Subject: Heavy-lift drone for our line crews

Hello,

Our crews carry tools, insulators and rope to power-line masts that no vehicle can reach. We want a heavy-lift coaxial quadcopter with folding arms, 60 a year, to replace carrying by hand.

It must lift 15 kg on our four-leg sling. The load is often a case 400 mm wide and 350 mm high, which has to stand under the parked aircraft. We work in the 1,500 mm class, measured diagonally from motor to motor, and our pads allow a swept circle of 2.6 m. With full load it should hover for 10 minutes and land with a fifth of its charge left. Our chargers and generators are sized for 7 kW in loaded hover and for the packs we already own: 44.4 V, 22 Ah, 91 x 206 x 122 mm, 4.9 kg each.

Two people lift it from the van, so it may weigh 36 kg ready to fly without load. Folded, it has to turn on the spot in a bay 1.45 m across. Folding and changing packs must need no tools, and nothing may come loose to be lost in the grass.

If any one motor fails, it must still land under control with its load. The pilot must be able to cut the motors from a distance, and a person beside the aircraft must be able to lock them out. Expect light rain, grit and gusts of 10 m/s.

We aim for a works cost of 15,000 euros with packs, and 25,000 euros for all tooling. The maker is a small machine and sheet-metal shop. It can neither lay up nor cut carbon laminate, and will pay for moulds only where pieces run to hundreds a year.

Please send us a proposal.

Regards,
Head of field equipment

The designer's answer:

**What the load asks of each rotor**

My first target is 29 kg ready to fly. Adding up the pieces in materials that this shop can work gives an estimate of 32.4 kg, so I size for that. With 15 kg of load the take-off mass is 47.4 kg, or 465 N. Eight rotors carry 58 N each in hover.

The harder case is one dead motor. Each arm must still lift 465 / 4 = 116 N, now with one rotor. I set the peak at 140 N per rotor. With 15% lost to coaxial flow, all eight give 8 x 140 x 0.85 = 952 N, twice the weight, which is the reserve for gusts.

**Propeller size and packs**

The 1,500 mm diagonal puts neighbouring axes 1,061 mm apart. I choose 850 mm propellers, which sweep 2,350 mm overall. The ideal hover power is 58^1.5 / √(2 x 1.225 x 0.567) = 375 W per rotor, 3.0 kW in all. With blade and coaxial losses the shafts take 6.8 kW; a tenth lost in the motors makes that 7.5 kW.

Power goes as one over diameter, so 700 mm propellers would need about 9.1 kW. Torque grows with diameter: 1,000 mm propellers would need 3.4 N m in hover from a motor rated at 3, and leave 61 mm between tips.

Two packs hold 2 x 22 x 44.4 = 1,954 Wh. Four fifths of that lasts 12 minutes at 7.5 kW. One pack would give about 7 minutes. A third would bring the aircraft to 37 kg and the hover power to about 8.7 kW.

**One pod, made eight times**

A direct-drive motor avoids a gearbox. At 100 rpm/V it gives 0.095 N m/A, so 63 A makes 6 N m. That turns the propeller at 4,000 rpm for 140 N. With the coaxial loss, hover needs 58 / 0.85 x 6 / 140 = 2.9 N m, just under the rated 3. The loss is assumed, so the motor's heat in hover must still be worked out.

The same pod serves above and below the arm; the lower one hangs inverted, and each pair turns in opposite directions. In a hanging motor the thrust pushes the rotor against its bearing spring. The spring gives 200 N against 140 N, so the bearings stay preloaded. The speed controller sits in a ribbed aluminium case at the motor's foot, in the upper rotor's wash. The motor plugs into it with three pins as it is set down.

Base, bell and shaft are turned, because a 0.4 mm air gap depends on round, concentric seats. Clamp, case and lid are milled.

**Blades that fold and stay in**

A blade of about 70 g, centred 0.18 m out, pulls 0.07 x 0.18 x 419² = 2.2 kN at full speed. A 6 mm shoulder bolt holds it between two aluminium plates, at 2,200 / (2 x 28.3) = 39 MPa in shear. Bending governs: half the pull on a 4.8 mm lever gives 1,100 x 4.8 / 21.2 = 249 MPa, and the bolt's stainless grade must be chosen for that, with fatigue. A wave spring sets the friction, so folding needs no adjustment. At 960 blades a year, two moulds for glass-filled nylon are justified, and they serve the cost aim better than laid-up blades. The lamp lens is the only other injection moulding.

**A fold without play or loose pieces**

With blades folded but arms out, the aircraft still needs a circle of 1.63 m, so the arms must fold too. Folded straight down, the lower motors would swing into the load space. Folded up, the arms would need a catch. I tilt the pivot 45 degrees, so each arm goes down and aside and hangs there by its weight. The circle shrinks to about 1.27 m.

Both rotors at peak bend the joint with 280 x 0.396 = 111 N m. A hinge pin alone would work loose, so a conical seat takes the bending and a captive sleeve draws it home. Its 2 mm square thread tolerates grit and locks itself; 4.25 turns free it. Whether a hand can tighten it enough to keep the cone closed under 111 N m is still to be worked out. The fittings are 7075 aluminium. The sleeve is hard anodised, thread included, because it runs at every folding.

The arm is a bought carbon tube, 40 x 36 mm, cut and drilled by its supplier. Where it leaves the fitting it sees 280 x 328 / 2,161 = 42 MPa. Two milled plates tie the stubs for the two pods to it.

**A hub the shop can cut**

Two plates 44 mm apart hold the arm roots. Carbon laminate is ruled out. Aluminium plates would weigh about 1.1 kg more than phenolic laminate for the pair, so the plates are phenolic, 5 mm thick and routed. The roots are turned and milled aluminium. The canopy is still vacuum formed, and lets radio through.

**Load, box and legs**

Each sling leg hooks an eye bolt under the box. A 12 mm rod takes its pull straight to the hub, so the slung load bypasses the sheet box. The box is laser-cut and bent aluminium, which needs no tooling.

The legs splay by 24 degrees. This leaves 400 mm under the eyes, and about 447 mm between the legs at a height of 350 mm. For a 3 g landing each leg takes 349 N. At the stay, that bends the 20 x 16 mm carbon tube with 349 x 196 / 464 = 147 MPa. The box sides lean out by 20 degrees, which cuts the gap that the stay must bridge from 75 to 29 mm.

**Power, leads and stopping**

Each pack feeds a board between the hub plates through a slow 250 A fuse. It has to carry the whole hover current alone, 7,500 / 44.4 = 169 A, so that one blown fuse can't drop the aircraft. At full power each carries half of 8 x 63 = 504 A, for seconds. The board feeds each pod through a 70 A fuse, a shunt and a switch. Four power wires and two signal leads run through each arm in a loose spiral, with 110 mm of slack for the fold. A slit conduit guards them in the open joint.

The switches form two channels, upper and lower rotors. The pilot's kill switch works both without passing through the autopilot, and so does the button under the hub. A resistor at the far end of each stop lead passes a small current, by which the board sees a break. The kill switch's lead also brings the control receiver its 5 V from the board.

**Assembly and service**

Lower plate, roots, power board, box sides and legs come first, so that the frame stands on its own feet. Arms and pods follow, then the upper plate with its avionics, the box floor and front, packs, door, canopy and propellers. A pod comes off with two pinch screws once its leads are freed. Packs change by four thumb screws on the door, two under the tray, and two plugs. In round holes the screws would have to come right off. Their holes are slots open at the edge instead: two turns free them, and door and tray slide out with the screws still in their nuts. Tips spread behind the nuts keep them there. The closed door stands 4.5 mm behind the tray, so slack tray screws alone can't let the packs go. With the door's screws slack too, both could slide out, and the screws' locking patches wear with use, so the crew must check all six by hand before each flight, and the door still needs a catch that holds without them. A cord of about 120 mm ties the door to the box floor.

**Check against the brief**

The longer propellers, with their motors and thicker blade necks, the canopy of bent sheet, the door's catch and the motors' mesh aren't in the model that follows yet, and hold up its release.

- Payload 15 kg: met on calculated thrust, 952 N against 465; to be tested.
- Case 400 x 350 mm: met, 447 mm wide and 400 mm high.
- 1,500 mm class and 2.6 m circle: met, 1,500 and 2,350 mm, or 2,450 mm with the larger propellers demanded below.
- Hover 10 minutes: 12 by calculation; to be tested.
- 7 kW: missed by calculation, at 7.5 kW. Scaled down from peak, the shafts alone take 8 x 2.9 N m x 292 rad/s = 6.8 kW, before motor losses. The propellers must grow to 950 mm, for 7.5 x 850 / 950 = 6.7 kW, with motors rated for 3.3 N m that reach 6 x 950 / 850 = 6.7 N m at the same 63 A. Still to be worked out are the blades' room when folded and, with only 0.3 kW in hand, the motors' added weight. To be tested.
- Existing packs: met in size and voltage, 91 x 206 x 122 mm and 44.4 V, two in parallel. Their plugs and protection boards are to be checked.
- 36 kg: met as drawn, by estimate at 32.4 kg, but 3.4 kg over my first target. That leaves 3.6 kg for the larger propellers and motors, but the 7 kW limit lets them add little more than 1 kg.
- 1.45 m bay: met as drawn, about 1.27 m; to be worked out again for the longer blades.
- No tools for folding or packs, and nothing loose: met. Sleeves, pivots and thumb screws are captive, and a cord holds the door.
- One motor out: lift is met by calculation, 140 N against 116. The remaining motor then gives 5 N m against its rated 3, so the pilot must land at once. How long it can bear that has to be worked out. Control is to be tested.
- Remote stop and lock-out: met while the leads are whole. A broken stop lead leaves its rotors live, so that a wiring fault can't drop the aircraft. That hazard stays open: each channel needs a second stop lead, or the buyer's consent, which I have yet to ask for. The power board watches the stop leads, blocks starting if one is broken, and warns through the autopilot if one breaks in flight. It feeds the control receiver itself, so the remote stop doesn't hang on the autopilot. But if the kill switch's lead breaks in flight, the receiver goes dead and the pilot loses the steering too. The autopilot must then land by itself; to be tested.
- Rain, grit and gusts: to be tested. The controllers are sealed, but the motors are vented and the box has open slots in its floor. Grit can jam the 0.4 mm air gap, so a mesh over the vents, and its effect on cooling, must be worked out.
- Cost and tooling: not costed; both must be priced against 15,000 and 25,000 euros before release. Repeated pods, bought tube, bent sheet and few moulds serve them. The canopy still needs a forming mould for only 60 a year, which misses the maker's rule. It must be bent from flat polycarbonate sheet instead, with sealed seams. Still to be worked out are the flat pattern and the seams beside the arm notches, where only 2 to 3 mm of the corner facets is left.

Other weak spots are the blade neck, estimated at 0.86 of the fatigue strength of damp nylon in loaded cruise at 15 m/s, and the folded lower blades, which clear the legs by only about 15 mm. The neck must be thickened to a fatigue factor of at least 1.5 with the longer blades, and tested. The autopilot reports a blown pack fuse, as the other pack then drains twice as fast through a plug rated for 110 A, and the pilot must land at once. The fuses sit on the power board; ahead of them, each pack's lead relies on the pack's own protection board. If that can't break a short, the lead needs a fuse at the pack.

design.py (build123d, millimetres) builds the pieces and their assembly, and ends with product, the parts list, where each made piece names the folder of its shop programs. Its other words: bodies: what moves as one, the first standing still; joins: how the copies of a body hold; joints: a tree, each at 0 in the pose drawn; after: joints that move first; holds_by: the pair that keeps a setting, or hand, or load; stops: copies that meet at the end of a range; cables: drawn only; order: each copy with the way it comes from, and how far; show: about six seconds of the product at work; comes_out: pulls right out; carries: the load of its use; yearly: how many are made in a year; spec: the ratings, loads, sizes and flows of such a product; drives: what moves each axis; tools: tool points with their payload; balances: it walks, flies, swims or balances. Part 1 of 4:

FILE: design.py
"""Heavy-lift coaxial quadcopter: four folding arms, eight direct-drive rotors, 1,500 mm between motors."""
import math
from functools import cache

from build123d import *


# ---------------------------------------------------------------- Layout
ARM_Z = 608                                             # arm axes above the floor
REACH = 750                                             # centre to rotor axis
HEADINGS = (-45, 45, 135, -135)                         # front right, rear right, rear left, front left
ROTOR_ANGLES = (18, 13, -30, -60, 46, 40, -41, -35)
STOW_ASIDE = 60                                         # the folded lower blades lie so far off their arm
UPPER_SPINS = (-1, 1, -1, 1)                            # by arm; 1 is anticlockwise from above: neighbours opposite, diagonals alike
SPINS = [spin for upper in UPPER_SPINS for spin in (upper, -upper)]  # by rotor: each lower one turns against the one above it
PITCH = {2.5: 0.45, 3: 0.5, 4: 0.7, 5: 0.8, 6: 1.0}
CLEAR = {3: 3.4, 4: 4.5, 5: 5.5, 6: 6.6}
SINK = 2.24                                             # ISO 10642 head over thread size
LEAD_IN = 0.5

# ---------------------------------------------------------------- Hub
# The shop neither lays up nor cuts carbon laminate: the hub plates are phenolic laminate and the arm roots aluminium
PLATE_T, PLATE_HALF, PLATE_CORNER = 5, 150, 187
ROOT_R, ROOT_W, ROOT_H, ROOT_D = 130, 48, 44, 62
ROOT_BLOCK, ROOT_TAPER, ROOT_SPIGOT = 62, 100, 26
ROOT_SCREWS = [(x, y) for x in (12, 48) for y in (-18, 18)]
PLATE_THREAD = 9.5
DECK_LOW, DECK_HIGH = ARM_Z - ROOT_H / 2, ARM_Z + ROOT_H / 2  # the faces of the plates that hold the roots
HUB_UNDER, HUB_TOP = DECK_LOW - PLATE_T, DECK_HIGH + PLATE_T
POST_D = 9
POSTS = [(x, y) for x in (-70, 70) for y in (-140, 140)]
BRACKET_X, BRACKET_Y, BRACKET_W, BRACKET_BACK = 143, 36, 10, 5
BRACKETS = [(x, y) for x in (-BRACKET_X, BRACKET_X) for y in (-BRACKET_Y, BRACKET_Y)]
UPPER_WINDOW = (98, 42, 48)                             # over the motor plugs: radius, length, width
HARNESS_HOLE, KILL_HOLE = (44, 20), 14                  # the plugs pass through them
BUNG_D, BUNG_T, BUNG_SEAT, BUNG_GRIP, BUNG_SLIT = 38.6, 6, 38, 0.3, 0.4

CANOPY_HALF, CANOPY_CORNER = 157.5, 194.5
SKIRT_H, SKIRT_DRAFT, CROWN_H, CROWN_HALF, CROWN_BULGE = 60, 3, 57, 38, 7
CANOPY_EDGE, NOTCH_PLAY = 5, 1
CANOPY_WALL = 1.9

# ---------------------------------------------------------------- Arms
TUBE_D, TUBE_WALL, TUBE_SEAT = 40, 2, 40.2
HINGE_R = ROOT_R + ROOT_BLOCK + ROOT_TAPER + 62         # the plane in which the arm parts
FITTING_D, INNER_L, OUTER_L, OUTER_SEAT = 43, 62, 68, 32
INNER_BORE, OUTER_BORE = 32, 28
THREAD_D, THREAD_PITCH, THREAD_L = 49, 2, 9             # square thread, which bears grit
THREAD_ROOT, THREAD_GROOVE, THREAD_PLAY, THREAD_LEAD = 46.6, 1.1, 0.3, 1
CONE_D, CONE_L, CONE_ANGLE, CONE_GAP = 41, 5, 30, 0.3
FLANGE_D, FLANGE_L = 46.7, 29
INNER_SCREW_X, RIVET_XS = -52, (52, 62)
RIVET_D, RIVET_HOLE, RIVET_HEAD, RIVET_BULB = 3.2, 3.3, (6.5, 1), (4.5, 2.5)  # ISO 15983, as set
HINGE_ROLL = 45                                         # the lug lies so far under the arm's side, and the arm folds down and aside
PIN_X, PIN_Y, PIN_D, EYE_R, FOLD = -20, -29, 6, 6.5, 90
LUG_X, LUG_BASE, LUG_H, LUG_BLEND = -34, -24, 24, 6.5
LINK_T, LINK_PLAY, LINK_IN, LINK_OUT, LINK_END = 12, 0.08, -13, -22.4, 25
HEEL_W, HEEL_L, SLOT_X, SLOT_R = 12, 9, PIN_X - EYE_R, 3.2  # the heel stops the fold
DOWEL_D, DOWEL_L, DOWEL_XS, DOWEL_Y, DOWEL_FLAT = 4, 20, (10.5, 20.5), -17.5, 11
PRESS, SLIP = 0.02, 0.03                                # reamed under and over a dowel's size
LINK_FIT, DOWEL_HOLE, LINK_HOLE, LUG_BORE, EYE_BORE = 0.1, DOWEL_D - PRESS, DOWEL_D + SLIP, PIN_D - PRESS, PIN_D + SLIP
CONE_FLOOR, INNER_SEAT = CONE_L + 0.5, ROOT_SPIGOT + 0.5 - INNER_L
SLEEVE_D, SLEEVE_X, SLEEVE_END, SLEEVE_TURNS = 53, -7.5, 37, 4.25
SLEEVE_BORE, LIP_BORE = THREAD_ROOT + THREAD_PLAY, 43.2
RELIEF_X, RELIEF_W, RELIEF_D, RUN_OUT = 0.5, 3.15, 49.5, 1.3
RING_X, RING_W, RING_GROOVE, RING_CORD = 33, 2.15, 45.4, 1.5
FLUTES, FLUTE_D, FLUTE_DEPTH, FLUTE_L = 18, 10, 0.8, 32
ARM_END = 697
BUSH_L, BUSH_LIP, BUSH_BORE = 8, 1, 32
TIP_PLATES, TIP_T, TIP_W, STUB_RISE = (590, 650), 10, 48, 45
TIP_WINDOW, TIP_WINDOW_R, LOCATING_D = (9, 21.5, 17), 2.1, 3.1  # apex, base and height of the three-cornered windows
STUB_START = TIP_PLATES[0] - TIP_T / 2

# ---------------------------------------------------------------- Pods: x outward from the rotor axis, z from the stub's axis toward the motor
BARREL_D, BARREL_BORE, BARREL_X, NOSE_X = 45, 40.1, -29, 43
STUB_END, WEB_T, WEB_BORE = 22, 4, 36
CLOCK_X, CLOCK_L, CLOCK_SLOT = 12, 6, DOWEL_D + 0.05    # the dowel that sets the rotor's axis upright
SADDLE_W, SADDLE_Z = 40, 23.5
PINCH_W, PINCH_Z, PINCH_R, PINCH_XS, RAIL_Z, SLIT = 16, -27, 5, (-23, 7), -26, 2
CROSS_X, CROSS_W, CROSS_Z = 19, 6, 8
RAIL_BLEND, SPOT_FACE = 6.2, 7.5
WIRE_X, WIRE_SLOT, WIRE_Y, WIRE_HOLE = 32, (8, 22), 7.5, 3.75
CASE_X0, CASE_X1, CASE_W, CASE_H, CASE_R = -85, 40, 50, 20, 3
CASE_WALL, CASE_FLOOR, POCKET_R, BOSS_R = 3, 3.5, 3.2, 4
FINS, FIN_PITCH, FIN_GAP, FIN_DEPTH = 5, 3.2, 1.5, 1
CASE_EDGE, NOTCH_XS, NOTCH_D, NOTCH_H = 1, (-30, 20), 4, 2.5
CASE_SCREWS = [(x, y) for x in (-24, 24) for y in (-16, 16)]
MOTOR_SCREWS = [(x, y) for x in (-14, 14) for y in (-19, 19)]
LID_SCREWS = [(-79, y) for y in (-19, 19)]
BOARD_SCREWS, BOARD_BOSS_D = [(-60.5, 0), (20, 0)], 7
PAD_T, SQUEEZE, BOARD_T, BOARD_GAP = 1, 0.2, 1.6, 0.7
LID_T, HUMP_L, HUMP_W, HUMP_H, HUMP_WALL, SPIGOT_H = 3.5, 25, 30, 7, 4, 1
GASKET_T, GASKET_W, GASKET_SQUEEZE = 2, 2.5, 0.4
SEAL_CORD, SEAL_ROOM, SEAL_DEPTH = 1, 2.5, 0.8          # an O-ring round each screw that passes the lid
PLUG_T, PLUG_SQUEEZE = 2.5, 0.3                         # the rubber plug in the wire slot
PHASE_HOLE, PHASE_PIN, GROMMET_LIP = 6, 4, 0.8          # 4 mm bullet contacts
GROMMET_BORE = 3.5                                      # free; the pin squeezes the grommet against the lid
PHASE_SOCKET, PHASE_TAIL, PHASE_MOUTH, PIN_BUSH_LIP = (5, 12), (2.5, 1.4), 9, (8, 0.8)
POWER_LEAD, SIGNAL_LEAD, LAMP_WIRE = 4, 2.4, 2
LID_Z = SADDLE_Z + CASE_H
MOTOR_Z = LID_Z + LID_T
ESC_Z = SADDLE_Z + CASE_FLOOR + PAD_T - SQUEEZE
LENS_D, LENS_L, LENS_WALL, LENS_RIM, LENS_CROWN = 40, 22, 2, 44, 20
TAB_L, TAB_WIDTHS, TAB_H, LENS_RIBS, LENS_BLEND = 38, (23, 16), 9.5, 8, 1.2
LAMP_LEAD, PAIR_Y = (3, -2), 2                          # where the lamp's lead meets its board; lanes of the thin leads
EAR_L, EAR_W, EAR_SCREW, EAR_HOLE = 13, 12, 9, 2.8
LAMP_D, LAMP_SEAT = 35.5, 3.6

# ---------------------------------------------------------------- Motors: z from the lid toward the propeller
BELL_D, BELL_Z, BELL_TOP, CAP_T = 100, 5, 38.5, 1.5
BELL_WINDOWS, WINDOW_D, WINDOW_R = 6, 23, 31            # the motor's screws come out through them
FAN_SLOTS, FAN_SLOT_W, FAN_RIM_D = 12, 18, 92
BASE_D, BASE_FOOT, BASE_T, VENTS, VENT_R, VENT_SIZE, VENT_CORNER = 92, 1.5, 4.5, 18, 39, (9.5, 7), 2.7
STATOR_D, STATOR_BORE, STATOR_Z, STACK, COIL_END, SLOTS = 89, 64, 9, 20, 3, 36
MAGNET_OD, MAGNET_T, AIR_GAP, POLES = 97, 2, 0.4, 42
HUB_WALL, TOWER_D, TOWER_H, TOWER_BORE = 2.5, 35, 26, 24
BELL_WEB, BELL_HUB_D, BELL_HUB_Z = (32.8, 35.5), 38, TOWER_H + 1  # the hub runs close over the tower, and shields the bearing
SHAFT_D, BEARING_D, BEARING_W, INNER_RING_D, OUTER_RING_D = 12, 28, 8, 17.1, 17.7  # bearing 6001 2RS C3
BEARING_ZS = (4, TOWER_H - BEARING_W)
FIXED_SEAT, FLOATING_SEAT = BEARING_D - 0.01, BEARING_D + 0.01  # K7 and H7
JOURNAL_D, SHAFT_TOP_D = SHAFT_D + 0.005, SHAFT_D - 0.02  # k5, and a slip fit in the bell
CLIP_D, CLIP_BORE, CLIP_T, CLIP_GROOVE = 29.4, 23.6, 1.2, 1.3  # circlip DIN 472 28
BEARING_SPRING = (27.6, 22, 2)                          # outside, bore, fitted height; stronger than the thrust, so a hanging motor keeps its preload
KEY_W, KEY_L, KEY_SEAT, KEY_WAY, KEY_Z = 3, 10, 1.8, 1.4, 32  # key DIN 6885 A
COLLAR_D, SHAFT_HEAD, SHAFT_END = 17, 2.5, 50           # the shaft guides the bell 4 mm before the magnets reach the iron
PILOT_D, PILOT_T, PILOT_FLOOR, PILOT_PLAY = 18, 16, 4, 0.05
BOND_GAP, HUB_TOP_Z = 0.05, STATOR_Z + STACK - 4
PHASES = [(-VENT_R * math.cos(k * 2 * math.pi / VENTS), VENT_R * math.sin(k * 2 * math.pi / VENTS)) for k in (-1, 0, 1)]

# ---------------------------------------------------------------- Propellers
PROP_Z = BELL_TOP + CAP_T
PIVOT_R, PIVOT_D, YOKE_END_R, YOKE_W, YOKE_T, YOKE_GAP, TOP_T = 29, 6, 14, 34, 10.5, 10, 4
PIVOT_SHOULDER, PIVOT_SINK = 20, (10.5, 4.6)            # ISO 7379, its head sunk in the hub; the nut is drawn tight on its shoulder
SHOULDER_THREAD, SHOULDER_HEAD = 9.5, (10, 4.5)
TOP_W, TOP_BLEND, RIB = 24, 3.2, (42, 11, 4.5)
BLOCK_W, BLOCK_R = 25, 3
PROP_SCREWS = [(x, y) for x in (-7.5, 7.5) for y in (-12, 12)]
BLADE_ROOT_T, BLADE_ROOT_R, NECK_HALF = 8.5, 16, 13
NECK_T, BLADE_RIM_T, BLADE_SEAT_R = 6, 6.2, 12          # outside its washers, the root tapers down to a flat neck
BLADE_BUSH_D, BUSH_FLANGE, BLADE_WASHER = 13, (26, 2), (22, PIVOT_D + 0.2, 0.5)
BLADE_SPRING, SPRING_GROOVE = (22, 15, 1.7), (22.6, 14, 1.2)  # outside, bore, fitted height or depth
SPRING_Z = PROP_Z + YOKE_T - SPRING_GROOVE[2]
BLADE_Z = SPRING_Z + BLADE_SPRING[2] + BLADE_WASHER[2] + BLADE_ROOT_T / 2
# Radius, leading edge, trailing edge, thickness, twist, camber, droop, fullness (1 is oval): 850 mm across, 300 mm pitch
BLADE_ROWS = [(37, NECK_HALF - 1.5, 1.5 - NECK_HALF, NECK_T, 0, 0, 0, 4), (46, NECK_HALF, -NECK_HALF, NECK_T, 0, 0, 0, 4), (55, NECK_HALF + 0.5, -NECK_HALF - 0.5, 5.8, 2, 0, 0, 2),
              (68, 17, -16, 5.5, 9, 0.3, 0, 1), (85, 22, -23, 5.2, 17, 1, 0, 1), (108, 26, -32, 5, 20, 2, 0, 1), (135, 27, -36, 4.5, 19, 2.5, 0, 1), (170, 24, -33, 4.2, 15.5, 2.3, 0.5, 1),
              (220, 20, -27, 3.8, 12, 1.8, 1.5, 1), (290, 15, -23, 3.3, 9.5, 1.4, 4, 1), (350, 10, -22, 2.8, 8, 1.1, 7.5, 1), (395, 4, -22, 2.3, 7, 0.8, 10.5, 1), (425, -7, -22, 1.8, 6.5, 0.4, 13, 1)]
TRAILING_EDGE = 0.8                                     # rounded, so that the melt fills it
_corner = (PIVOT_R - BLOCK_W / 2 + BLOCK_R, YOKE_W / 2 - BLOCK_R)
BLADE_SWING = math.floor(180 - math.degrees(math.atan2(_corner[1], _corner[0]) + math.asin((NECK_HALF + BLOCK_R) / math.hypot(*_corner))))

# ---------------------------------------------------------------- Landing gear: z up the leg, x outward
TRACK, SPLAY, LEG_Y, LEG_D, LEG_SEAT = 764, 24, 75, 20, 20.15
LEG_WALL, SKID_WALL = 2, 1.5
SKID_L, FOAM_D, FOAM_L, FOAM_BORE = 500, 38, 145, 18
SKID_Z = FOAM_D / 2
RING_D, EAR_X, EAR_OUT, EAR_T, GEAR_SLIT = 27, 17.5, 22, 12, 1.5
TEE_H, TEE_SEAT, TEE_EAR, SAW_D, SAW_X = 48, 12, 14, 40, 28
COLLAR_BLEND, TEE_BLEND = 3.2, 5.2
SOCKET_L, SOCKET_SEAT, SOCKET_BLOCK, SOCKET_W, SOCKET_SCREW_Y = 32, 7, 15, 42, 15.5
SOCKET_NECK, SOCKET_BOLT_Z = 30, -22
STAY_Z, STAY_H, STAY_W, STAY_SCREWS = 460, 20, 18, (-5, 5)
LEG_RUN = (HUB_UNDER - SKID_Z) / math.cos(math.radians(SPLAY))
STAY_RUN = (STAY_Z - SKID_Z) / math.cos(math.radians(SPLAY))
SOCKET_X = TRACK / 2 - LEG_RUN * math.sin(math.radians(SPLAY))

# ---------------------------------------------------------------- Battery box
BOX_TOP_HALF, BOX_H, BOX_SLOPE, SHEET_T, BEND_R = 111, 148, 20, 1.5, 1.5
BOX_HALF_L, SIDE_HALF_L, BOX_FLANGE = 152, 150, 22
FLOOR_W, FLOOR_L, FLOOR_T = 350, 314, 2
FLOOR_Z = HUB_UNDER - BOX_H
BOX_FOOT_HALF = BOX_TOP_HALF + BOX_H * math.tan(math.radians(BOX_SLOPE))
SIDE_RUN = BOX_H / math.cos(math.radians(BOX_SLOPE))
FLOOR_SCREWS = [(BOX_FOOT_HALF - 15, y) for y in (-120, 0, 120)]
END_SCREW_Y, END_SCREW_RUNS, END_FLANGE_RUN = 139, (35, 120), (10, 145)  # up the side from its foot
SPREADER = (27, 60, 4)                                  # leads the stay's pull into the side's foot
HANGER_D, HANGER_THREAD = 12, 13
HANGERS = [(x, y) for x in (-102.5, 102.5) for y in (-45, 45)]
PACK, PACK_GAP, MAT_T = (91, 206, 122), 1, 2            # 12S 22 Ah
STRAP_W, STRAP_T, STRAP_YS = 25, 1.5, (-76, 76)
SLED_SIDE, SLED_TAB, SLED_GRIP = (190, 26), (90, 22), (50, 34)  # the pack tray's flanges and front stop: length, height; its handle: height, reach
SLED_STRIP, SLED_ENDS, SLED_SLOT, STRAP_Z = (50, 88), (-125, 146), (64, 18), 16
SLED_SCREWS, SLED_STUDS = [(-69, 134), (69, 134)], [(-69, -115), (69, -115)]
STUD_D, STUD_NECK, STUD_H, STUD_PLAY = 16, 8, 8, 0.3
FINGER_D, FINGER_HOLES = 22, [(-30, 105), (30, 105)]    # in the door
FLOOR_WINDOW = (122, 26, 200)                           # x, width, length
CORD_D, CORD_HOLE, CORD_FOOT, CORD_END, CORD_RISE = 3, 2.8, (104, 132), (134, 21), 40  # holds the door: knotted through the floor (x, y) and the door (x, z)
STAY_GAP = (TRACK / 2 - STAY_RUN * math.sin(math.radians(SPLAY)) - BOX_TOP_HALF - (HUB_UNDER - STAY_Z) * math.tan(math.radians(BOX_SLOPE))) * math.cos(math.radians(BOX_SLOPE))
STAY_SCREW_RUN = (STAY_Z - STAY_GAP * math.sin(math.radians(BOX_SLOPE)) - FLOOR_Z) / math.cos(math.radians(BOX_SLOPE))

# ---------------------------------------------------------------- Electrics
POWER_HALF, POWER_CORNER, POWER_T, STANDOFF_H = 96, 82, 2, 10
POWER_Z = DECK_LOW + STANDOFF_H
POWER_SCREWS = [(-85, 0), (85, 0), (0, -91), (0, 65)]
XT90, XT90_R, XT90_Y, XT90_PINS, PLUG_L = (27, 20.8, 10.5), 64, 12, 10.9, 15  # XT90PW; its back stands at that radius
XT90_PIN_R, XT90_HOLE, XT90_MOUTH, PLUG_GRIP = XT90_R + 2.5, 3.8, 10, 0.015
SIGNAL_AT = (70, 29)                                    # throttle socket, beside a pod's power socket
FEED_Y, FEED_XS, FEED_HOLE = 83, (9, 24), 4.8           # the packs' plus and minus pads
FUSE, FUSES = (18, 68, 18), [(-16, 24), (16, 24)]       # one for each pack, on the power board
INLET_X, INLET_Y, INLET, INLET_PINS, INLET_FLANGE, INLET_EARS = 25, 128, (28, 14), 15, (46, 4), 37
SWITCH_AT, SWITCH_D, STOP_AT, KILL_AT = (128, 0), 12, (76, 10), (76, -10)
HARNESS_Y, HARNESS_XS = -78, (-13.5, -4.5, 4.5, 13.5)   # 5 V, upper throttles, lower throttles, 5 V
LANE_Z, LOOM_SQUEEZE = 6, 0.6                           # the upper and lower pod's leads lie so far off the arm's axis; closer in the conduit
TRAY, TRAY_T, DAMPER_H, DAMPER_D, DAMPER_NECK, DAMPER_SEAT = (76, 110), 2, 10, 13, 7, 15
DAMPERS = [(x, y) for x in (-30, 30) for y in (-47, 47)]
DAMPER_Z = DECK_HIGH + TRAY_T                           # the upper plate is sunk to the tray's thickness under each damper
TRAY_Z = DAMPER_Z + DAMPER_H
AUTOPILOT, GNSS, RADIO, RADIO_X, RECEIVER = (44, 94, 24), (60, 16), (32, 56, 13), 112, (26, 46, 11)
COMPASS_DECK, COMPASS_Z = (106, 64), HUB_TOP + ROOT_H   # in the canopy's crown, far from the packs' leads
COMPASS_POSTS = [(x, y) for x in (-46, 46) for y in (-25, 25)]

UP = (Align.CENTER, Align.CENTER, Align.MIN)
DOWN = (Align.CENTER, Align.CENTER, Align.MAX)
SIN = lambda degrees: math.sin(math.radians(degrees))
COS = lambda degrees: math.cos(math.radians(degrees))
TAN = lambda degrees: math.tan(math.radians(degrees))


# ================================================================ Features
def outline(points, plane=Plane.XY):
    """A sketch through points; a third number rounds that corner."""
    with BuildSketch(plane) as sketch:
        with BuildLine():
            Polyline([p[:2] for p in points], close=True)
        make_face()
        for x, y, radius in (p for p in points if len(p) > 2):
            fillet(sketch.vertices().sort_by_distance((x, y, 0))[0], radius)
    return sketch.sketch


def octagon(half, corner, radius):
    """A square of that half width whose corners are cut off at that distance from the centre."""
    near = corner * math.sqrt(2) - half
    quarter = [(half, near), (near, half)]
    return outline([(x * COS(a) - y * SIN(a), x * SIN(a) + y * COS(a), radius) for a in (0, 90, 180, 270) for x, y in quarter])


def turned(spot, degrees):
    return (spot[0] * COS(degrees) - spot[1] * SIN(degrees), spot[0] * SIN(degrees) + spot[1] * COS(degrees))


def facing(at, out):
    """A place whose z points out of the work."""
    return Plane(origin=at, z_dir=out).location


def holes(places, d, depth):
    with Locations(*places):
        Cylinder(d / 2, depth, align=DOWN, mode=Mode.SUBTRACT)


def tap_drill_depth(m, depth):
    return depth + 2 * PITCH[m]


def tapped(places, m, depth):
    """Blind threads, with the tap drill's run-out under them."""
    holes(places, m, depth)
    holes(places, m - PITCH[m], tap_drill_depth(m, depth))


def countersunk(places, m, depth):
    holes(places, CLEAR[m], depth)
    with Locations(*places):
        Cone(CLEAR[m] / 2, SINK * m / 2, (SINK * m - CLEAR[m]) / 2, align=DOWN, mode=Mode.SUBTRACT)


def on(z, spots):
    return [Pos(x, y, z) for x, y in spots]


def under(z, spots):
    return [facing((x, y, z), (0, 0, -1)) for x, y in spots]


# ================================================================ Hub
PLATE_SCREWS = [turned((ROOT_R + x, y), h) for h in HEADINGS for x, y in ROOT_SCREWS] + POSTS + BRACKETS
SOCKET_SCREWS = [(side * SOCKET_X, side * (y + dy)) for side in (1, -1) for y in (-LEG_Y, LEG_Y) for dy in (-SOCKET_SCREW_Y, SOCKET_SCREW_Y)]
INLETS = [(-INLET_X, INLET_Y), (INLET_X, INLET_Y)]
INLET_SCREWS = [(x + side * INLET_EARS / 2, y) for x, y in INLETS for side in (-1, 1)]


def make_lower_plate():
    with BuildPart() as plate:
        extrude(octagon(PLATE_HALF, PLATE_CORNER, 6), PLATE_T)
        with BuildSketch():
            with Locations(*INLETS):
                RectangleRounded(INLET[0] + 0.2, INLET[1] + 0.2, 3.3)
            with Locations(SWITCH_AT):
                Circle(SWITCH_D / 2 + 0.1)
        extrude(amount=PLATE_T, mode=Mode.SUBTRACT)
        countersunk(under(0, PLATE_SCREWS), 4, PLATE_T)
        for spots, m in ((SOCKET_SCREWS, 5), (HANGERS, 6), (POWER_SCREWS + INLET_SCREWS, 3)):
            holes(on(PLATE_T, spots), CLEAR[m], PLATE_T)
    return plate.part


def make_upper_plate():
    with BuildPart() as plate:
        extrude(octagon(PLATE_HALF, PLATE_CORNER, 6), PLATE_T)
        with BuildSketch():
            with PolarLocations(UPPER_WINDOW[0], 4, 45):
                RectangleRounded(*UPPER_WINDOW[1:], 8)
            with Locations((0, HARNESS_Y)):
                RectangleRounded(*HARNESS_HOLE, 6)
            with Locations(KILL_AT):
                Circle(KILL_HOLE / 2)
        extrude(amount=PLATE_T, mode=Mode.SUBTRACT)
        countersunk(on(PLATE_T, PLATE_SCREWS), 4, PLATE_T)
        holes(on(PLATE_T, DAMPERS), DAMPER_NECK, PLATE_T)
        holes(on(PLATE_T, DAMPERS), DAMPER_SEAT, PLATE_T - TRAY_T)
        holes(on(PLATE_T, COMPASS_POSTS), CLEAR[4], PLATE_T)
    return plate.part


def make_spacer_post():
    r, h = POST_D / 2, ROOT_H / 2
    with BuildPart() as post:
        revolve(outline([(0, -h), (r - LEAD_IN, -h), (r, LEAD_IN - h), (r, h - LEAD_IN), (r - LEAD_IN, h), (0, h)], Plane.XZ), Axis.Z)
        tapped(on(h, [(0, 0)]) + under(-h, [(0, 0)]), 4, PLATE_THREAD)
    return post.part


def skirt_at(z):
    """Half the canopy's outside width at that height above its rim."""
    return CANOPY_HALF - z * TAN(SKIRT_DRAFT)


SKIRT_OUT = (COS(SKIRT_DRAFT), 0, SIN(SKIRT_DRAFT))
BRACKET_FACE = skirt_at(ROOT_H / 2) - CANOPY_WALL / COS(SKIRT_DRAFT) - BRACKET_X
BRACKET_THREAD = 9


def make_canopy_bracket():
    """A post between the plates; its outer face leans with the canopy's skirt."""
    h, lean = ROOT_H / 2, ROOT_H / 2 * TAN(SKIRT_DRAFT)
    with BuildPart() as bracket:
        extrude(outline([(-BRACKET_BACK, -h), (BRACKET_FACE + lean, -h, 1), (BRACKET_FACE - lean, h, 1), (-BRACKET_BACK, h)], Plane.XZ), BRACKET_W / 2, both=True)
        tapped(on(h, [(0, 0)]) + under(-h, [(0, 0)]), 4, PLATE_THREAD)
        tapped([facing((BRACKET_FACE, 0, 0), SKIRT_OUT)], 4, BRACKET_THREAD)
    return bracket.part


def vault(half, inset, below):
    """The canopy's section between two opposite facets, inset from its outside, as a long prism."""
    eave, crown = half - SKIRT_H * TAN(SKIRT_DRAFT), CROWN_HALF * half / CANOPY_HALF
    foot, top = half + (below + 10) * TAN(SKIRT_DRAFT), SKIRT_H + CROWN_H
    with BuildSketch(Plane.XZ) as section:
        with BuildLine():
            for side in (1, -1):
                Line((side * foot, -below - 10), (side * eave, SKIRT_H))
                ThreePointArc((side * eave, SKIRT_H), (side * (eave + crown) / 2, SKIRT_H + CROWN_H / 2 + CROWN_BULGE), (side * crown, top))
            Line((-crown, top), (crown, top))
            Line((-foot, -below - 10), (foot, -below - 10))
        make_face()
        fillet([v for v in section.vertices() if abs(v.Y - SKIRT_H) < 1e-6], CANOPY_EDGE)
        if inset:
            offset(amount=-inset)
    return Solid.extrude(section.sketch.face().moved(Pos(0, -300, 0)), (0, 600, 0))


def canopy_body(inset=0.0, below=0.0):
    """The faceted dome as a solid: four vaults cross at 45 degrees."""
    with BuildPart() as dome:
        with Locations((0, 0, -below)):
            Box(500, 500, 200 + below, align=UP)
        for half, angle in ((CANOPY_HALF, 0), (CANOPY_HALF, 90), (CANOPY_CORNER, 45), (CANOPY_CORNER, 135)):
            add(vault(half, inset, below), rotation=(0, 0, angle), mode=Mode.INTERSECT)
        fillet([e for e in dome.edges() if abs(e.start_point().Z - e.end_point().Z) > 0.5], CANOPY_EDGE - 1 - inset)
    return dome.part


CANOPY_SCREWS = [facing(Vector(side * (BRACKET_X + BRACKET_FACE), y, ROOT_H / 2) + Vector(side * SKIRT_OUT[0], 0, SKIRT_OUT[2]) * CANOPY_WALL, (side * SKIRT_OUT[0], 0, SKIRT_OUT[2]))
                 for side in (-1, 1) for y in (-BRACKET_Y, BRACKET_Y)]


def make_canopy():
    outside, inside = canopy_body(), canopy_body(CANOPY_WALL, 1)
    with BuildPart() as canopy:
        add(outside)
        add(inside, mode=Mode.SUBTRACT)
        with PolarLocations(CANOPY_CORNER, 4, 45):
            Box(30, ROOT_W + 2 * NOTCH_PLAY, ROOT_H + NOTCH_PLAY, align=UP, mode=Mode.SUBTRACT)
        holes([place * Pos(0, 0, 1) for place in CANOPY_SCREWS], CLEAR[4], 5)
    return canopy.part


# ================================================================ Arms: x along the arm
ROOT_L = ROOT_BLOCK + ROOT_TAPER + ROOT_SPIGOT
ROOT_CROSS_X = HINGE_R + INNER_SCREW_X - ROOT_R


def across(x, r, ways):
    """Places on a tube of radius r, facing the given ways (y, z)."""
    return [facing((x, y * r, z * r), (0, y, z)) for y, z in ways]


TOP_AND_BOTTOM, BOTH_SIDES = ((0, 1), (0, -1)), ((1, 0), (-1, 0))


def make_arm_root():
    """Square between the hub plates, running out to round at the hinge."""
    bore, neck = TUBE_D / 2 - TUBE_WALL, ROOT_BLOCK + ROOT_TAPER
    with BuildPart() as root:
        revolve(outline([(0, BUNG_SEAT / 2 + LEAD_IN), (0, ROOT_D / 2), (ROOT_BLOCK, ROOT_D / 2), (neck, FITTING_D / 2), (neck, TUBE_D / 2), (ROOT_L - LEAD_IN, TUBE_D / 2),
                         (ROOT_L, TUBE_D / 2 - LEAD_IN), (ROOT_L, bore), (BUNG_T, bore), (BUNG_T, BUNG_SEAT / 2), (LEAD_IN, BUNG_SEAT / 2)]), Axis.X)
        Box(2 * ROOT_L + 2, ROOT_W, ROOT_H, mode=Mode.INTERSECT)
        tapped(on(ROOT_H / 2, ROOT_SCREWS) + under(-ROOT_H / 2, ROOT_SCREWS), 4, PLATE_THREAD)
        holes(across(ROOT_CROSS_X, TUBE_D / 2, TOP_AND_BOTTOM), 3, 2 * TUBE_WALL)
    return root.part


LANES = [(y, up * LANE_Z, d) for up in (1, -1) for y, d in ((WIRE_Y, POWER_LEAD), (-WIRE_Y, POWER_LEAD), (up * PAIR_Y, SIGNAL_LEAD))]


def make_root_bung():
    """Shuts the root and grips its six leads, which are laid in through the slits. Their pull draws it against its shoulder."""
    with BuildPart() as bung:
        with BuildSketch():
            Circle(BUNG_D / 2)
            for y, z, d in LANES:
                with Locations((y, z)):
                    Circle((d - BUNG_GRIP) / 2, mode=Mode.SUBTRACT)
                    Rectangle(BUNG_SLIT, BUNG_D, align=(Align.CENTER, Align.MIN if z > 0 else Align.MAX), mode=Mode.SUBTRACT)
        extrude(amount=BUNG_T)
    return bung.part


def cone_at(x):
    return CONE_D / 2 - x * TAN(CONE_ANGLE)


def link_slot(x0, x1, width, y0, y1):
    """The slot for the link, milled from the side: closed at x0, open at x1."""
    with BuildPart() as slot:
        with BuildSketch(Plane.XZ.offset(-y0)):
            with Locations(((x0 + x1) / 2, 0)):
                RectangleRounded(abs(x1 - x0), width, SLOT_R)
        extrude(amount=y0 - y1)
    return slot.part


def thread_groove(d0, d1, phase, x0, x1):
    """Turns of a right-hand square groove about x, from x0 to x1; its middle crosses +y at phase."""
    with BuildPart() as turn:
        with BuildLine() as path:
            Helix(THREAD_PITCH, THREAD_PITCH, (d0 + d1) / 4)
        with BuildSketch(Plane.XZ):
            with Locations(((d0 + d1) / 4, 0)):
                Rectangle((d1 - d0) / 2, THREAD_GROOVE)
        sweep(path=path.line, is_frenet=True)
    first, last = (math.floor((x - phase) / THREAD_PITCH) for x in (x0, x1))
    return [Plane.YZ.offset(phase + k * THREAD_PITCH) * turn.part for k in range(first, last + 1)]


INNER_PHASE = 0
SLEEVE_PHASE = INNER_PHASE + THREAD_GROOVE - 0.03       # drawn up tight, on the flanks that carry


def lug_sketch():
    """A cheek of the lug: round at the pivot, sloping back to the barrel."""
    run, rise = PIN_X - LUG_X, LUG_BASE - PIN_Y
    lean = math.degrees(math.atan2(rise, run) + math.asin(EYE_R / math.hypot(run, rise)))
    with BuildSketch() as lug:
        with Locations((PIN_X, PIN_Y)):
            Circle(EYE_R)
        Polygon((LUG_X, LUG_BASE), (PIN_X - EYE_R * SIN(lean), PIN_Y - EYE_R * COS(lean)), (PIN_X + EYE_R, PIN_Y), (PIN_X + EYE_R, LUG_BASE + 1), (LUG_X, LUG_BASE + 1), align=None)
    return lug.sketch


def lug_foot():
    """Where the lug leaves the barrel, seen along the arm."""
    with BuildSketch(Plane.YZ.offset(LUG_X)) as foot:
        Circle(FITTING_D / 2)
        Rectangle(-LUG_BASE, LUG_H, align=(Align.MAX, Align.CENTER))
        fillet([v for v in foot.vertices() if abs(abs(v.Y) - LUG_H / 2) < 1e-6 and v.X > LUG_BASE + 1], LUG_BLEND)
        Circle(FITTING_D / 2, mode=Mode.SUBTRACT)
    return foot.sketch


ROLL = Rot(HINGE_ROLL, 0, 0)
FITTING_SCREWS = [ROLL.inverse() * place for place in across(INNER_SCREW_X, FITTING_D / 2, TOP_AND_BOTTOM)]
RIVETS = [place for x in RIVET_XS for place in across(x, FITTING_D / 2, BOTH_SIDES)]


def make_inner_fitting():
    """The fixed half of the fold: socket, forked lug, thread for the sleeve and male cone."""
    r, crest = FITTING_D / 2, THREAD_D / 2
    slot, grooves = link_slot(SLOT_X, 20, LINK_T + LINK_PLAY, -10, -50), thread_groove(THREAD_ROOT, THREAD_D + 1, INNER_PHASE, -THREAD_L - 2, 1)
    with BuildPart() as fitting:
        revolve(outline([(-INNER_L, 0), (-INNER_L, r), (-THREAD_L, r), (-THREAD_L, crest - THREAD_LEAD), (THREAD_LEAD - THREAD_L, crest), (-THREAD_LEAD, crest),
                         (0, crest - THREAD_LEAD), (0, cone_at(0)), (CONE_L, cone_at(CONE_L)), (CONE_L, 0)]), Axis.X)
        revolve(outline([(-INNER_L, 0), (-INNER_L, TUBE_SEAT / 2 + LEAD_IN), (LEAD_IN - INNER_L, TUBE_SEAT / 2), (INNER_SEAT, TUBE_SEAT / 2), (INNER_SEAT, INNER_BORE / 2),
                         (CONE_L - LEAD_IN, INNER_BORE / 2), (CONE_L, INNER_BORE / 2 + LEAD_IN), (CONE_L, 0)]), Axis.X, mode=Mode.SUBTRACT)
        for groove in grooves:
            add(groove, mode=Mode.SUBTRACT)
        extrude(lug_foot(), PIN_X + EYE_R - LUG_X)
        extrude(lug_sketch(), LUG_H / 2, both=True)
        add(slot, mode=Mode.SUBTRACT)
        with Locations((LUG_X, PIN_Y + HEEL_W / 2, 0)):    # the face on which the link's heel lands
            Box(30, 20, LINK_T + LINK_PLAY, align=(Align.MIN, Align.MAX, Align.CENTER), mode=Mode.SUBTRACT)
        holes(on(LUG_H / 2, [(PIN_X, PIN_Y)]), LUG_BORE, LUG_H)
        holes(FITTING_SCREWS, 3, 4)
    return fitting.part


DOWELS = [(x, DOWEL_Y) for x in DOWEL_XS]
DOWEL_PAD = (DOWEL_XS[0] - 4.5, DOWEL_XS[1] + 4.5, DOWEL_Y + 3.5)


def make_outer_fitting():
    """The moving half of the fold: female cone, flange for the sleeve and socket for the arm tube."""
    r, floor = FITTING_D / 2, CONE_FLOOR
    slot = link_slot(LINK_END + SLOT_R, -20, LINK_T + LINK_FIT, -10, -30)
    x0, x1, y = DOWEL_PAD
    with BuildPart() as fitting:
        revolve(outline([(CONE_GAP, cone_at(CONE_GAP)), (CONE_GAP, FLANGE_D / 2), (FLANGE_L, FLANGE_D / 2), (FLANGE_L, r), (OUTER_L - LEAD_IN, r), (OUTER_L, r - LEAD_IN),
                         (OUTER_L, TUBE_SEAT / 2 + 0.3), (OUTER_L - 0.3, TUBE_SEAT / 2), (OUTER_SEAT, TUBE_SEAT / 2), (OUTER_SEAT, OUTER_BORE / 2 + LEAD_IN), (OUTER_SEAT - LEAD_IN, OUTER_BORE / 2),
                         (floor + LEAD_IN, OUTER_BORE / 2), (floor, OUTER_BORE / 2 + LEAD_IN), (floor, cone_at(floor))]), Axis.X)
        add(slot, mode=Mode.SUBTRACT)
        for side in (1, -1):
            extrude(outline([(x0, -30), (x1, -30), (x1, y, SLOT_R), (x0, y, SLOT_R)], Plane.XY.offset(side * DOWEL_FLAT)), 15, dir=(0, 0, side), mode=Mode.SUBTRACT)
        holes(on(DOWEL_FLAT, DOWELS), DOWEL_HOLE, 2 * DOWEL_FLAT)
        holes(RIVETS, RIVET_HOLE, 4)
    return fitting.part


def make_hinge_link():
    """Pinned in the outer fitting, it reaches from under the sleeve to the pivot. Steel tempered to 30 HRC bears 100 N at the arm's tip against the stop."""
    r = HEEL_W / 2
    back, knee, heel = PIN_X - r, PIN_Y + r * TAN(22.5), PIN_Y - HEEL_L
    with BuildPart() as link:
        extrude(outline([(back, heel, 1), (PIN_X + 4, heel, 4), (PIN_X + 10, LINK_OUT, SLOT_R), (LINK_END, LINK_OUT, 1), (LINK_END, LINK_IN, 1), (back + LINK_IN - knee, LINK_IN, 5), (back, knee, r)]),
                LINK_T / 2, both=True)
        holes(on(LINK_T / 2, [(PIN_X, PIN_Y)]), EYE_BORE, LINK_T)
        holes(on(LINK_T / 2, DOWELS), LINK_HOLE, LINK_T)
    return link.part


def make_lock_sleeve():
    """Its thread locks itself and draws the cone home; the O-ring in its lip drags on the fitting with about 1 N m, so that it can't creep round."""
    r, g0, g1 = SLEEVE_D / 2, RING_X - RING_W / 2, RING_X + RING_W / 2
    grooves = thread_groove(SLEEVE_BORE - 1, THREAD_D + THREAD_PLAY, SLEEVE_PHASE, SLEEVE_X - 1, RELIEF_X + 0.5)
    with BuildPart() as sleeve:
        revolve(outline([(SLEEVE_X + THREAD_LEAD, SLEEVE_BORE / 2), (SLEEVE_X, SLEEVE_BORE / 2 + THREAD_LEAD), (SLEEVE_X, r - LEAD_IN), (SLEEVE_X + LEAD_IN, r), (SLEEVE_END - 2, r), (SLEEVE_END, r - 2),
                         (SLEEVE_END, LIP_BORE / 2), (g1, LIP_BORE / 2), (g1, RING_GROOVE / 2), (g0, RING_GROOVE / 2), (g0, LIP_BORE / 2), (FLANGE_L, LIP_BORE / 2), (FLANGE_L, SLEEVE_BORE / 2),
                         (RELIEF_X + RELIEF_W, SLEEVE_BORE / 2), (RELIEF_X + RELIEF_W, RELIEF_D / 2), (RELIEF_X, RELIEF_D / 2), (RELIEF_X - RUN_OUT, SLEEVE_BORE / 2)]), Axis.X)
        for groove in grooves:
            add(groove, mode=Mode.SUBTRACT)
        with BuildSketch(Plane.YZ.offset(SLEEVE_END)):
            with PolarLocations(r - FLUTE_DEPTH + FLUTE_D / 2, FLUTES):
                Circle(FLUTE_D / 2)
        extrude(amount=-FLUTE_L, mode=Mode.SUBTRACT)
    return sleeve.part


def tube(d, wall, length, plane=Plane.YZ):
    with BuildPart() as part:
        with BuildSketch(plane):
            Circle(d / 2)
            Circle(d / 2 - wall, mode=Mode.SUBTRACT)
        extrude(amount=length)
    return part.part


ARM_START = HINGE_R + OUTER_SEAT
ARM_L, STUB_L = ARM_END - ARM_START, REACH + STUB_END - STUB_START


def make_arm_tube():
    stock = tube(TUBE_D, TUBE_WALL, ARM_L)
    with BuildPart() as arm:
        add(stock)
        holes([Pos(-OUTER_SEAT, 0, 0) * ROLL * place for place in RIVETS], RIVET_HOLE, 3 * TUBE_WALL)
        for r in TIP_PLATES:
            holes(across(r - ARM_START, TUBE_D / 2, BOTH_SIDES), LOCATING_D, 2 * TUBE_WALL)
    return arm.part


def make_stub_tube():
    stock = tube(TUBE_D, TUBE_WALL, STUB_L)
    with BuildPart() as stub:
        add(stock)
        for r in TIP_PLATES:
            holes(across(r - STUB_START, TUBE_D / 2, BOTH_SIDES), LOCATING_D, 2 * TUBE_WALL)
        with BuildSketch():    # takes the pod's dowel
            with Locations((STUB_L, 0)):
                SlotCenterToCenter(2 * (STUB_END - CLOCK_X + LEAD_IN), CLOCK_SLOT)
        extrude(amount=TUBE_D, mode=Mode.SUBTRACT)
    return stub.part


TIP_BORES = (-STUB_RISE, 0, STUB_RISE)
TIP_SCREWS = [Pos(0, 0, z) * place for z in TIP_BORES for place in across(0, TIP_W / 2, BOTH_SIDES)]


def make_tip_plate():
    """Holds the two stubs above and below the arm. From each edge a screw seats on its head, and its tip pegs each tube flush with the bore."""
    (apex, base, height), plate_face = TIP_WINDOW, Plane.YZ.offset(-TIP_T / 2)
    with BuildPart() as plate:
        with BuildSketch(Plane.YZ):
            SlotCenterToCenter(2 * STUB_RISE, TIP_W, rotation=90)
            with Locations(*[(0, z) for z in TIP_BORES]):
                Circle(TUBE_SEAT / 2, mode=Mode.SUBTRACT)
        extrude(amount=TIP_T / 2, both=True)
        chamfer([e for e in plate.edges().filter_by(GeomType.CIRCLE) if abs(e.radius - TUBE_SEAT / 2) < 1e-6], 0.3)
        for side, z in [(side, way * STUB_RISE / 2) for side in (1, -1) for way in (1, -1)]:
            corners = [(side * apex, z), (side * base, z - height / 2), (side * base, z + height / 2)]
            extrude(outline([(*corner, TIP_WINDOW_R) for corner in corners], plate_face), TIP_T, dir=(1, 0, 0), mode=Mode.SUBTRACT)
        holes(TIP_SCREWS, 3, 6)
    return plate.part


# ================================================================ Pods
PINCH_SCREWS = [facing((x, -PINCH_W / 2, PINCH_Z), (0, -1, 0)) for x in PINCH_XS]
LENS_SCREWS = across(NOSE_X - EAR_SCREW, BARREL_D / 2, BOTH_SIDES)
SADDLE_THREAD, MOTOR_THREAD, LID_THREAD = 7.6, 9.5, 7.5


def pinch_sketch():
    """The rail under the barrel with its two screw ears, seen from the side."""
    edge = CROSS_X - CROSS_W / 2
    with BuildSketch(Plane.XZ) as rail:
        with Locations((BARREL_X, RAIL_Z)):
            Rectangle(edge - BARREL_X, 8, align=(Align.MIN, Align.MIN))
        with Locations(*[(x, PINCH_Z) for x in PINCH_XS]):
            Circle(PINCH_R)
        fillet([v for v in rail.vertices() if abs(v.Y - RAIL_Z) < 1e-6 and PINCH_XS[0] < v.X < edge - 1], 3.2)
        with Locations((BARREL_X, RAIL_Z + 2)):
            Rectangle(PINCH_XS[0] - BARREL_X, RAIL_Z + 2 - PINCH_Z + PINCH_R, align=(Align.MIN, Align.MAX))
    return rail.sketch

def make_pod_clamp():
    """A slit barrel that grips the stub, with a saddle for the controller case and a nose for wires and lamp."""
    r, web = BARREL_BORE / 2, STUB_END + WEB_T
    with BuildPart() as clamp:
        with BuildSketch(Plane.YZ.offset(BARREL_X)) as barrel:
            Circle(BARREL_D / 2)
            Rectangle(SADDLE_W, SADDLE_Z, align=(Align.CENTER, Align.MIN))
            fillet([v for v in barrel.vertices() if 1 < v.Y < SADDLE_Z - 1], RAIL_BLEND)
        extrude(amount=NOSE_X - BARREL_X)
        with BuildSketch(Plane.YZ.offset(BARREL_X)) as rail:
            Circle(BARREL_D / 2)
            Rectangle(PINCH_W, -RAIL_Z, align=(Align.CENTER, Align.MAX))
            fillet([v for v in rail.vertices() if RAIL_Z + 1 < v.Y < -1], RAIL_BLEND)
        extrude(amount=CROSS_X - BARREL_X)
        extrude(pinch_sketch(), PINCH_W / 2, both=True)
        revolve(outline([(BARREL_X, 0), (BARREL_X, r + LEAD_IN), (BARREL_X + LEAD_IN, r), (STUB_END, r), (STUB_END, WEB_BORE / 2), (web, WEB_BORE / 2), (web, r),
                         (NOSE_X - LEAD_IN, r), (NOSE_X, r + LEAD_IN), (NOSE_X, 0)]), Axis.X, mode=Mode.SUBTRACT)
        with Locations((BARREL_X, 0, 0)):
            Box(CROSS_X - BARREL_X, SLIT, 40, align=(Align.MIN, Align.CENTER, Align.MAX), mode=Mode.SUBTRACT)
        with Locations((CROSS_X, 0, CROSS_Z)):
            Box(CROSS_W, 60, 50, align=DOWN, mode=Mode.SUBTRACT)
        with BuildSketch():
            with Locations((WIRE_X, 0)):
                SlotOverall(WIRE_SLOT[1], WIRE_SLOT[0], rotation=90)
        extrude(amount=30, both=True, mode=Mode.SUBTRACT)
        tapped(on(SADDLE_Z, CASE_SCREWS), 4, SADDLE_THREAD)
        holes(on(SADDLE_Z, [(CLOCK_X, 0)]), DOWEL_HOLE, CLOCK_L)
        holes([place * Pos(0, 0, 2) for place in PINCH_SCREWS], SPOT_FACE, 2)
        holes(PINCH_SCREWS, 4, PINCH_W)
        holes(PINCH_SCREWS, CLEAR[4], PINCH_W / 2)
        holes(LENS_SCREWS, 2.5, 5)
    return clamp.part


CASE_L, CASE_MID = CASE_X1 - CASE_X0, (CASE_X0 + CASE_X1) / 2
FIN_ZS = [CASE_H / 2 + (k - (FINS - 1) / 2) * FIN_PITCH for k in range(FINS)]
CASE_NOTCHES = [(x, side * (CASE_W + 1) / 2) for x in NOTCH_XS for side in (1, -1)]


def case_sketch(inset=0.0, z=0.0):
    with BuildSketch(Plane.XY.offset(z)) as sketch:
        with Locations((CASE_MID, 0)):
            RectangleRounded(CASE_L - 2 * inset, CASE_W - 2 * inset, max(CASE_R - inset, 1))
    return sketch.sketch


def room_sketch(gap=0.0, z=0.0):
    """The controller's room between the screw bosses, less a gap all round."""
    x0, x1, y = CASE_X0 + CASE_WALL + gap, CASE_X1 - CASE_WALL - gap, CASE_W / 2 - CASE_WALL - gap
    boss, hollow = BOSS_R + gap, POCKET_R - gap
    (lid_x, boss_y), motor_x = LID_SCREWS[1], MOTOR_SCREWS[-1][0]
    half = [(x0, boss_y - boss, hollow), (lid_x + boss, boss_y - boss, boss - 0.5), (lid_x + boss, y, hollow)]
    for x in (-motor_x, motor_x):
        half += [(x - boss, y, hollow), (x - boss, boss_y - boss, boss - 0.5), (x + boss, boss_y - boss, boss - 0.5), (x + boss, y, hollow)]
    half += [(x1, y, hollow)]
    return outline([(x, -v, r) for x, v, r in half] + half[::-1], Plane.XY.offset(z))


def make_controller_case():
    """Ribbed tub that cools the speed controller and carries the motor on four bosses."""
    with BuildPart() as case:
        extrude(case_sketch(), CASE_H)
        chamfer(case.edges().group_by(Axis.Z)[0], CASE_EDGE)
        holes(under(0, CASE_NOTCHES), NOTCH_D, NOTCH_H)
        extrude(room_sketch(z=CASE_FLOOR), CASE_H, dir=(0, 0, 1), mode=Mode.SUBTRACT)
        with Locations(*on(CASE_FLOOR, BOARD_SCREWS)):
            Cylinder(BOARD_BOSS_D / 2, PAD_T - SQUEEZE, align=UP)
        with Locations(*[(CASE_MID, y, z) for y in (-CASE_W / 2, CASE_W / 2) for z in FIN_ZS]):
            Box(CASE_L, 2 * FIN_DEPTH, FIN_GAP, mode=Mode.SUBTRACT)
        with BuildSketch():
            with Locations((WIRE_X, 0)):
                SlotOverall(WIRE_SLOT[1], WIRE_SLOT[0], rotation=90)
        extrude(amount=CASE_FLOOR, mode=Mode.SUBTRACT)
        countersunk(on(CASE_FLOOR, CASE_SCREWS), 4, CASE_FLOOR)
        holes(on(CASE_FLOOR + 1, BOARD_SCREWS), 3, CASE_FLOOR + 1)
        for spots, m, depth in ((MOTOR_SCREWS, 4, MOTOR_THREAD), (LID_SCREWS, 3, LID_THREAD)):
            tapped(on(CASE_H, spots), m, depth)
            holes(on(CASE_H, spots), m + SEAL_ROOM, SEAL_DEPTH)
    return case.part


HUMP_X, REBATE = CASE_X0 + HUMP_L / 2, GASKET_T - GASKET_SQUEEZE


def make_controller_lid():
    """Lands metal to metal on the bosses; its rebate squeezes the gasket, and the hump clears the two tall capacitors."""
    with BuildPart() as lid:
        extrude(case_sketch(GASKET_W + 0.2), LID_T)
        extrude(case_sketch(z=REBATE), LID_T - REBATE)
        with BuildSketch(Plane.XY.offset(LID_T)):
            with Locations((HUMP_X, 0)):
                RectangleRounded(HUMP_L, HUMP_W, CASE_R)
        extrude(amount=HUMP_H)
        with Locations((0, 0, LID_T)):    # centres the motor by its bearing bore
            Cylinder(BEARING_D / 2 - 0.05, SPIGOT_H, align=UP)
        with BuildSketch():
            with Locations((HUMP_X + 1, 0)):
                RectangleRounded(HUMP_L - 2 * HUMP_WALL + 2, HUMP_W - HUMP_WALL, POCKET_R)
        extrude(amount=LID_T + HUMP_H - 2, mode=Mode.SUBTRACT)
        for spots, d in ((MOTOR_SCREWS, CLEAR[4]), (LID_SCREWS, CLEAR[3]), (PHASES, PHASE_HOLE)):
            holes(on(LID_T, spots), d, LID_T)
    return lid.part


def make_lid_gasket():
    with BuildPart() as gasket:
        extrude(case_sketch(), GASKET_T)
        extrude(case_sketch(GASKET_W), GASKET_T, mode=Mode.SUBTRACT)
    return gasket.part


def make_wire_seal():
    """Squeezed into the case's wire slot, it closes round the four leads."""
    with BuildPart() as seal:
        with BuildSketch():
            SlotOverall(WIRE_SLOT[1] + 2 * PLUG_SQUEEZE, WIRE_SLOT[0] + 2 * PLUG_SQUEEZE, rotation=90)
        extrude(amount=PLUG_T)
        for y, d in ((-WIRE_Y, POWER_LEAD), (-PAIR_Y, LAMP_WIRE), (PAIR_Y, SIGNAL_LEAD), (WIRE_Y, POWER_LEAD)):
            holes(on(PLUG_T, [(0, y)]), d, PLUG_T)
    return seal.part


def make_thermal_pad():
    """It also seals the heads of the case's screws."""
    with BuildPart() as pad:
        extrude(room_sketch(BOARD_GAP), PAD_T, dir=(0, 0, 1))
        with Locations((WIRE_X - WIRE_SLOT[0] / 2, 0, 0)):
            Box(20, CASE_W, PAD_T, align=(Align.MIN, Align.CENTER, Align.MIN), mode=Mode.SUBTRACT)
        holes(on(PAD_T, BOARD_SCREWS), BOARD_BOSS_D + 0.5, PAD_T)
    return pad.part


def make_controller_board():
    with BuildPart() as board:
        extrude(room_sketch(BOARD_GAP), BOARD_T, dir=(0, 0, 1))
        holes(on(BOARD_T, BOARD_SCREWS), 3.2, BOARD_T)
        holes(on(BOARD_T, [(WIRE_X, -WIRE_Y), (WIRE_X, WIRE_Y)]), WIRE_HOLE, BOARD_T)
        holes(on(BOARD_T, PHASES), PHASE_TAIL[0] + 0.1, BOARD_T)
    return board.part


def make_phase_socket():
    """It stands on the controller board, its tail soldered in a plated hole."""
    (d, height), (tail_d, tail_l), bore = PHASE_SOCKET, PHASE_TAIL, PHASE_PIN / 2 - PLUG_GRIP
    with BuildPart() as socket:
        revolve(outline([(0, -tail_l), (tail_d / 2, -tail_l), (tail_d / 2, 0), (d / 2, 0), (d / 2, height), (bore + 0.3, height), (bore, height - LEAD_IN),
                         (bore, height - PHASE_MOUTH), (0, height - PHASE_MOUTH)], Plane.XZ), Axis.Z)
    return socket.part


def dome_sketch(wall):
    """Half the lens's section, from the axis out: its outside, or the room inside."""
    r, top, shoulder = LENS_D / 2 - wall, LENS_L - wall, LENS_L / 2
    side = [(0, 0), (r, 0), (r - 0.1, LAMP_SEAT), (r - 0.9, LAMP_SEAT), (r - 1.2, shoulder)] if wall else [(0, 0), (r, 0), (r - 0.8, shoulder)]
    with BuildSketch(Plane.XZ) as sketch:
        with BuildLine():
            Polyline((LENS_CROWN / 2 - wall / 4, top), (0, top), *side)
            RadiusArc(side[-1], (LENS_CROWN / 2 - wall / 4, top), -13 + wall)
        make_face()
    return sketch.sketch


def tab_sketch(wall, z):
    wide, narrow = (w / 2 - wall for w in TAB_WIDTHS)
    near, inset = LENS_D / 2 - 7, z * TAN(4)
    return outline([(near, inset - wide), (TAB_L - wall - inset, inset - narrow, 4 - wall), (TAB_L - wall - inset, narrow - inset, 4 - wall), (near, wide - inset)], Plane.XY.offset(z))


def lens_rib():
    r, top = LENS_D / 2, LENS_L / 2 + 3.5
    with BuildPart() as rib:
        extrude(outline([(r - 1.5, 1), (r + 1.4, 1), (r + 0.2, top - 1.5), (r - 2, top)], Plane.XZ), 1, both=True)
        extrude(outline([(-0.85, 0), (0.85, 0), (0.55, top), (-0.55, top)], Plane.YZ), LENS_RIM, dir=(1, 0, 0), mode=Mode.INTERSECT)
    return rib.part


def tab_room():
    with BuildPart() as room:
        loft([tab_sketch(LENS_WALL, 0), tab_sketch(LENS_WALL, TAB_H - LENS_WALL)])
        Cone(LENS_D / 2 + 0.1, LENS_D / 2 + 0.4, TAB_H, align=UP, mode=Mode.SUBTRACT)
        fillet(room.edges().sort_by(lambda e: e.center().X)[:2], LENS_BLEND + 0.3)
        fillet(room.edges().group_by(Axis.Z)[-1], LENS_BLEND)
    return room.part


def dome_with_tab():
    """The outside of both, blended where they meet."""
    dome = dome_sketch(0)
    with BuildPart() as body:
        loft([tab_sketch(0, 0), tab_sketch(0, TAB_H)])
        fillet([e for e in body.edges().group_by(Axis.Z)[-1] if e.center().X > LENS_D / 2], LENS_BLEND + LENS_WALL)
        add(Solid.revolve(dome.face(), 360, Axis.Z), rotation=(0, 0, 180))
        fillet([e for e in body.edges() if 1 < e.center().Z < TAB_H + 0.1 and 0 < e.center().X < LENS_D / 2], LENS_BLEND)
    return body.part


def lens_moulding():
    """z points out of the pod's nose, x along the tab that shields the wires."""
    r, rib, room, body = LENS_D / 2, lens_rib(), tab_room(), dome_with_tab()
    with BuildPart() as lens:
        revolve(outline([(r - LENS_WALL, 0), (r - LENS_WALL + 0.25, -EAR_L), (r - 0.3, -EAR_L), (r - 0.05, 0)], Plane.XZ), Axis.Z)
        extrude(outline([(-EAR_W / 2, 0), (1 - EAR_W / 2, -EAR_L), (EAR_W / 2 - 1, -EAR_L), (EAR_W / 2, 0)], Plane.XZ), r, both=True, mode=Mode.INTERSECT)
        add(body)
        Cylinder(LENS_RIM / 2, LENS_WALL, align=UP)
        with PolarLocations(0, LENS_RIBS - 1, 360 / LENS_RIBS, 360 - 360 / LENS_RIBS):
            add(rib)
        revolve(dome_sketch(LENS_WALL), Axis.Z, mode=Mode.SUBTRACT)
        add(room, mode=Mode.SUBTRACT)
    return lens.part


EAR_HOLES = [facing((0, side * LENS_D / 2, -EAR_SCREW), (0, side, 0)) for side in (1, -1)]


def make_lens():
    moulding = lens_moulding()
    with BuildPart() as lens:
        add(moulding)
        holes(EAR_HOLES, EAR_HOLE, 2 * LENS_WALL)
    return lens.part


def make_lamp_board():
    with BuildPart() as board:
        Cylinder(LAMP_D / 2, BOARD_T, align=UP)
    return board.part


# ================================================================ Motors
FIXED_Z, FLOATING_Z = BEARING_ZS[0] + BEARING_W, BEARING_ZS[1] - BEARING_SPRING[2]  # the shoulders in the tower
CLIP_ZS = (BEARING_ZS[0] - CLIP_GROOVE, BEARING_ZS[0])
OPEN_VENTS, FIRST_VENT = VENTS - len(PHASES), 180 + 2 * 360 / VENTS
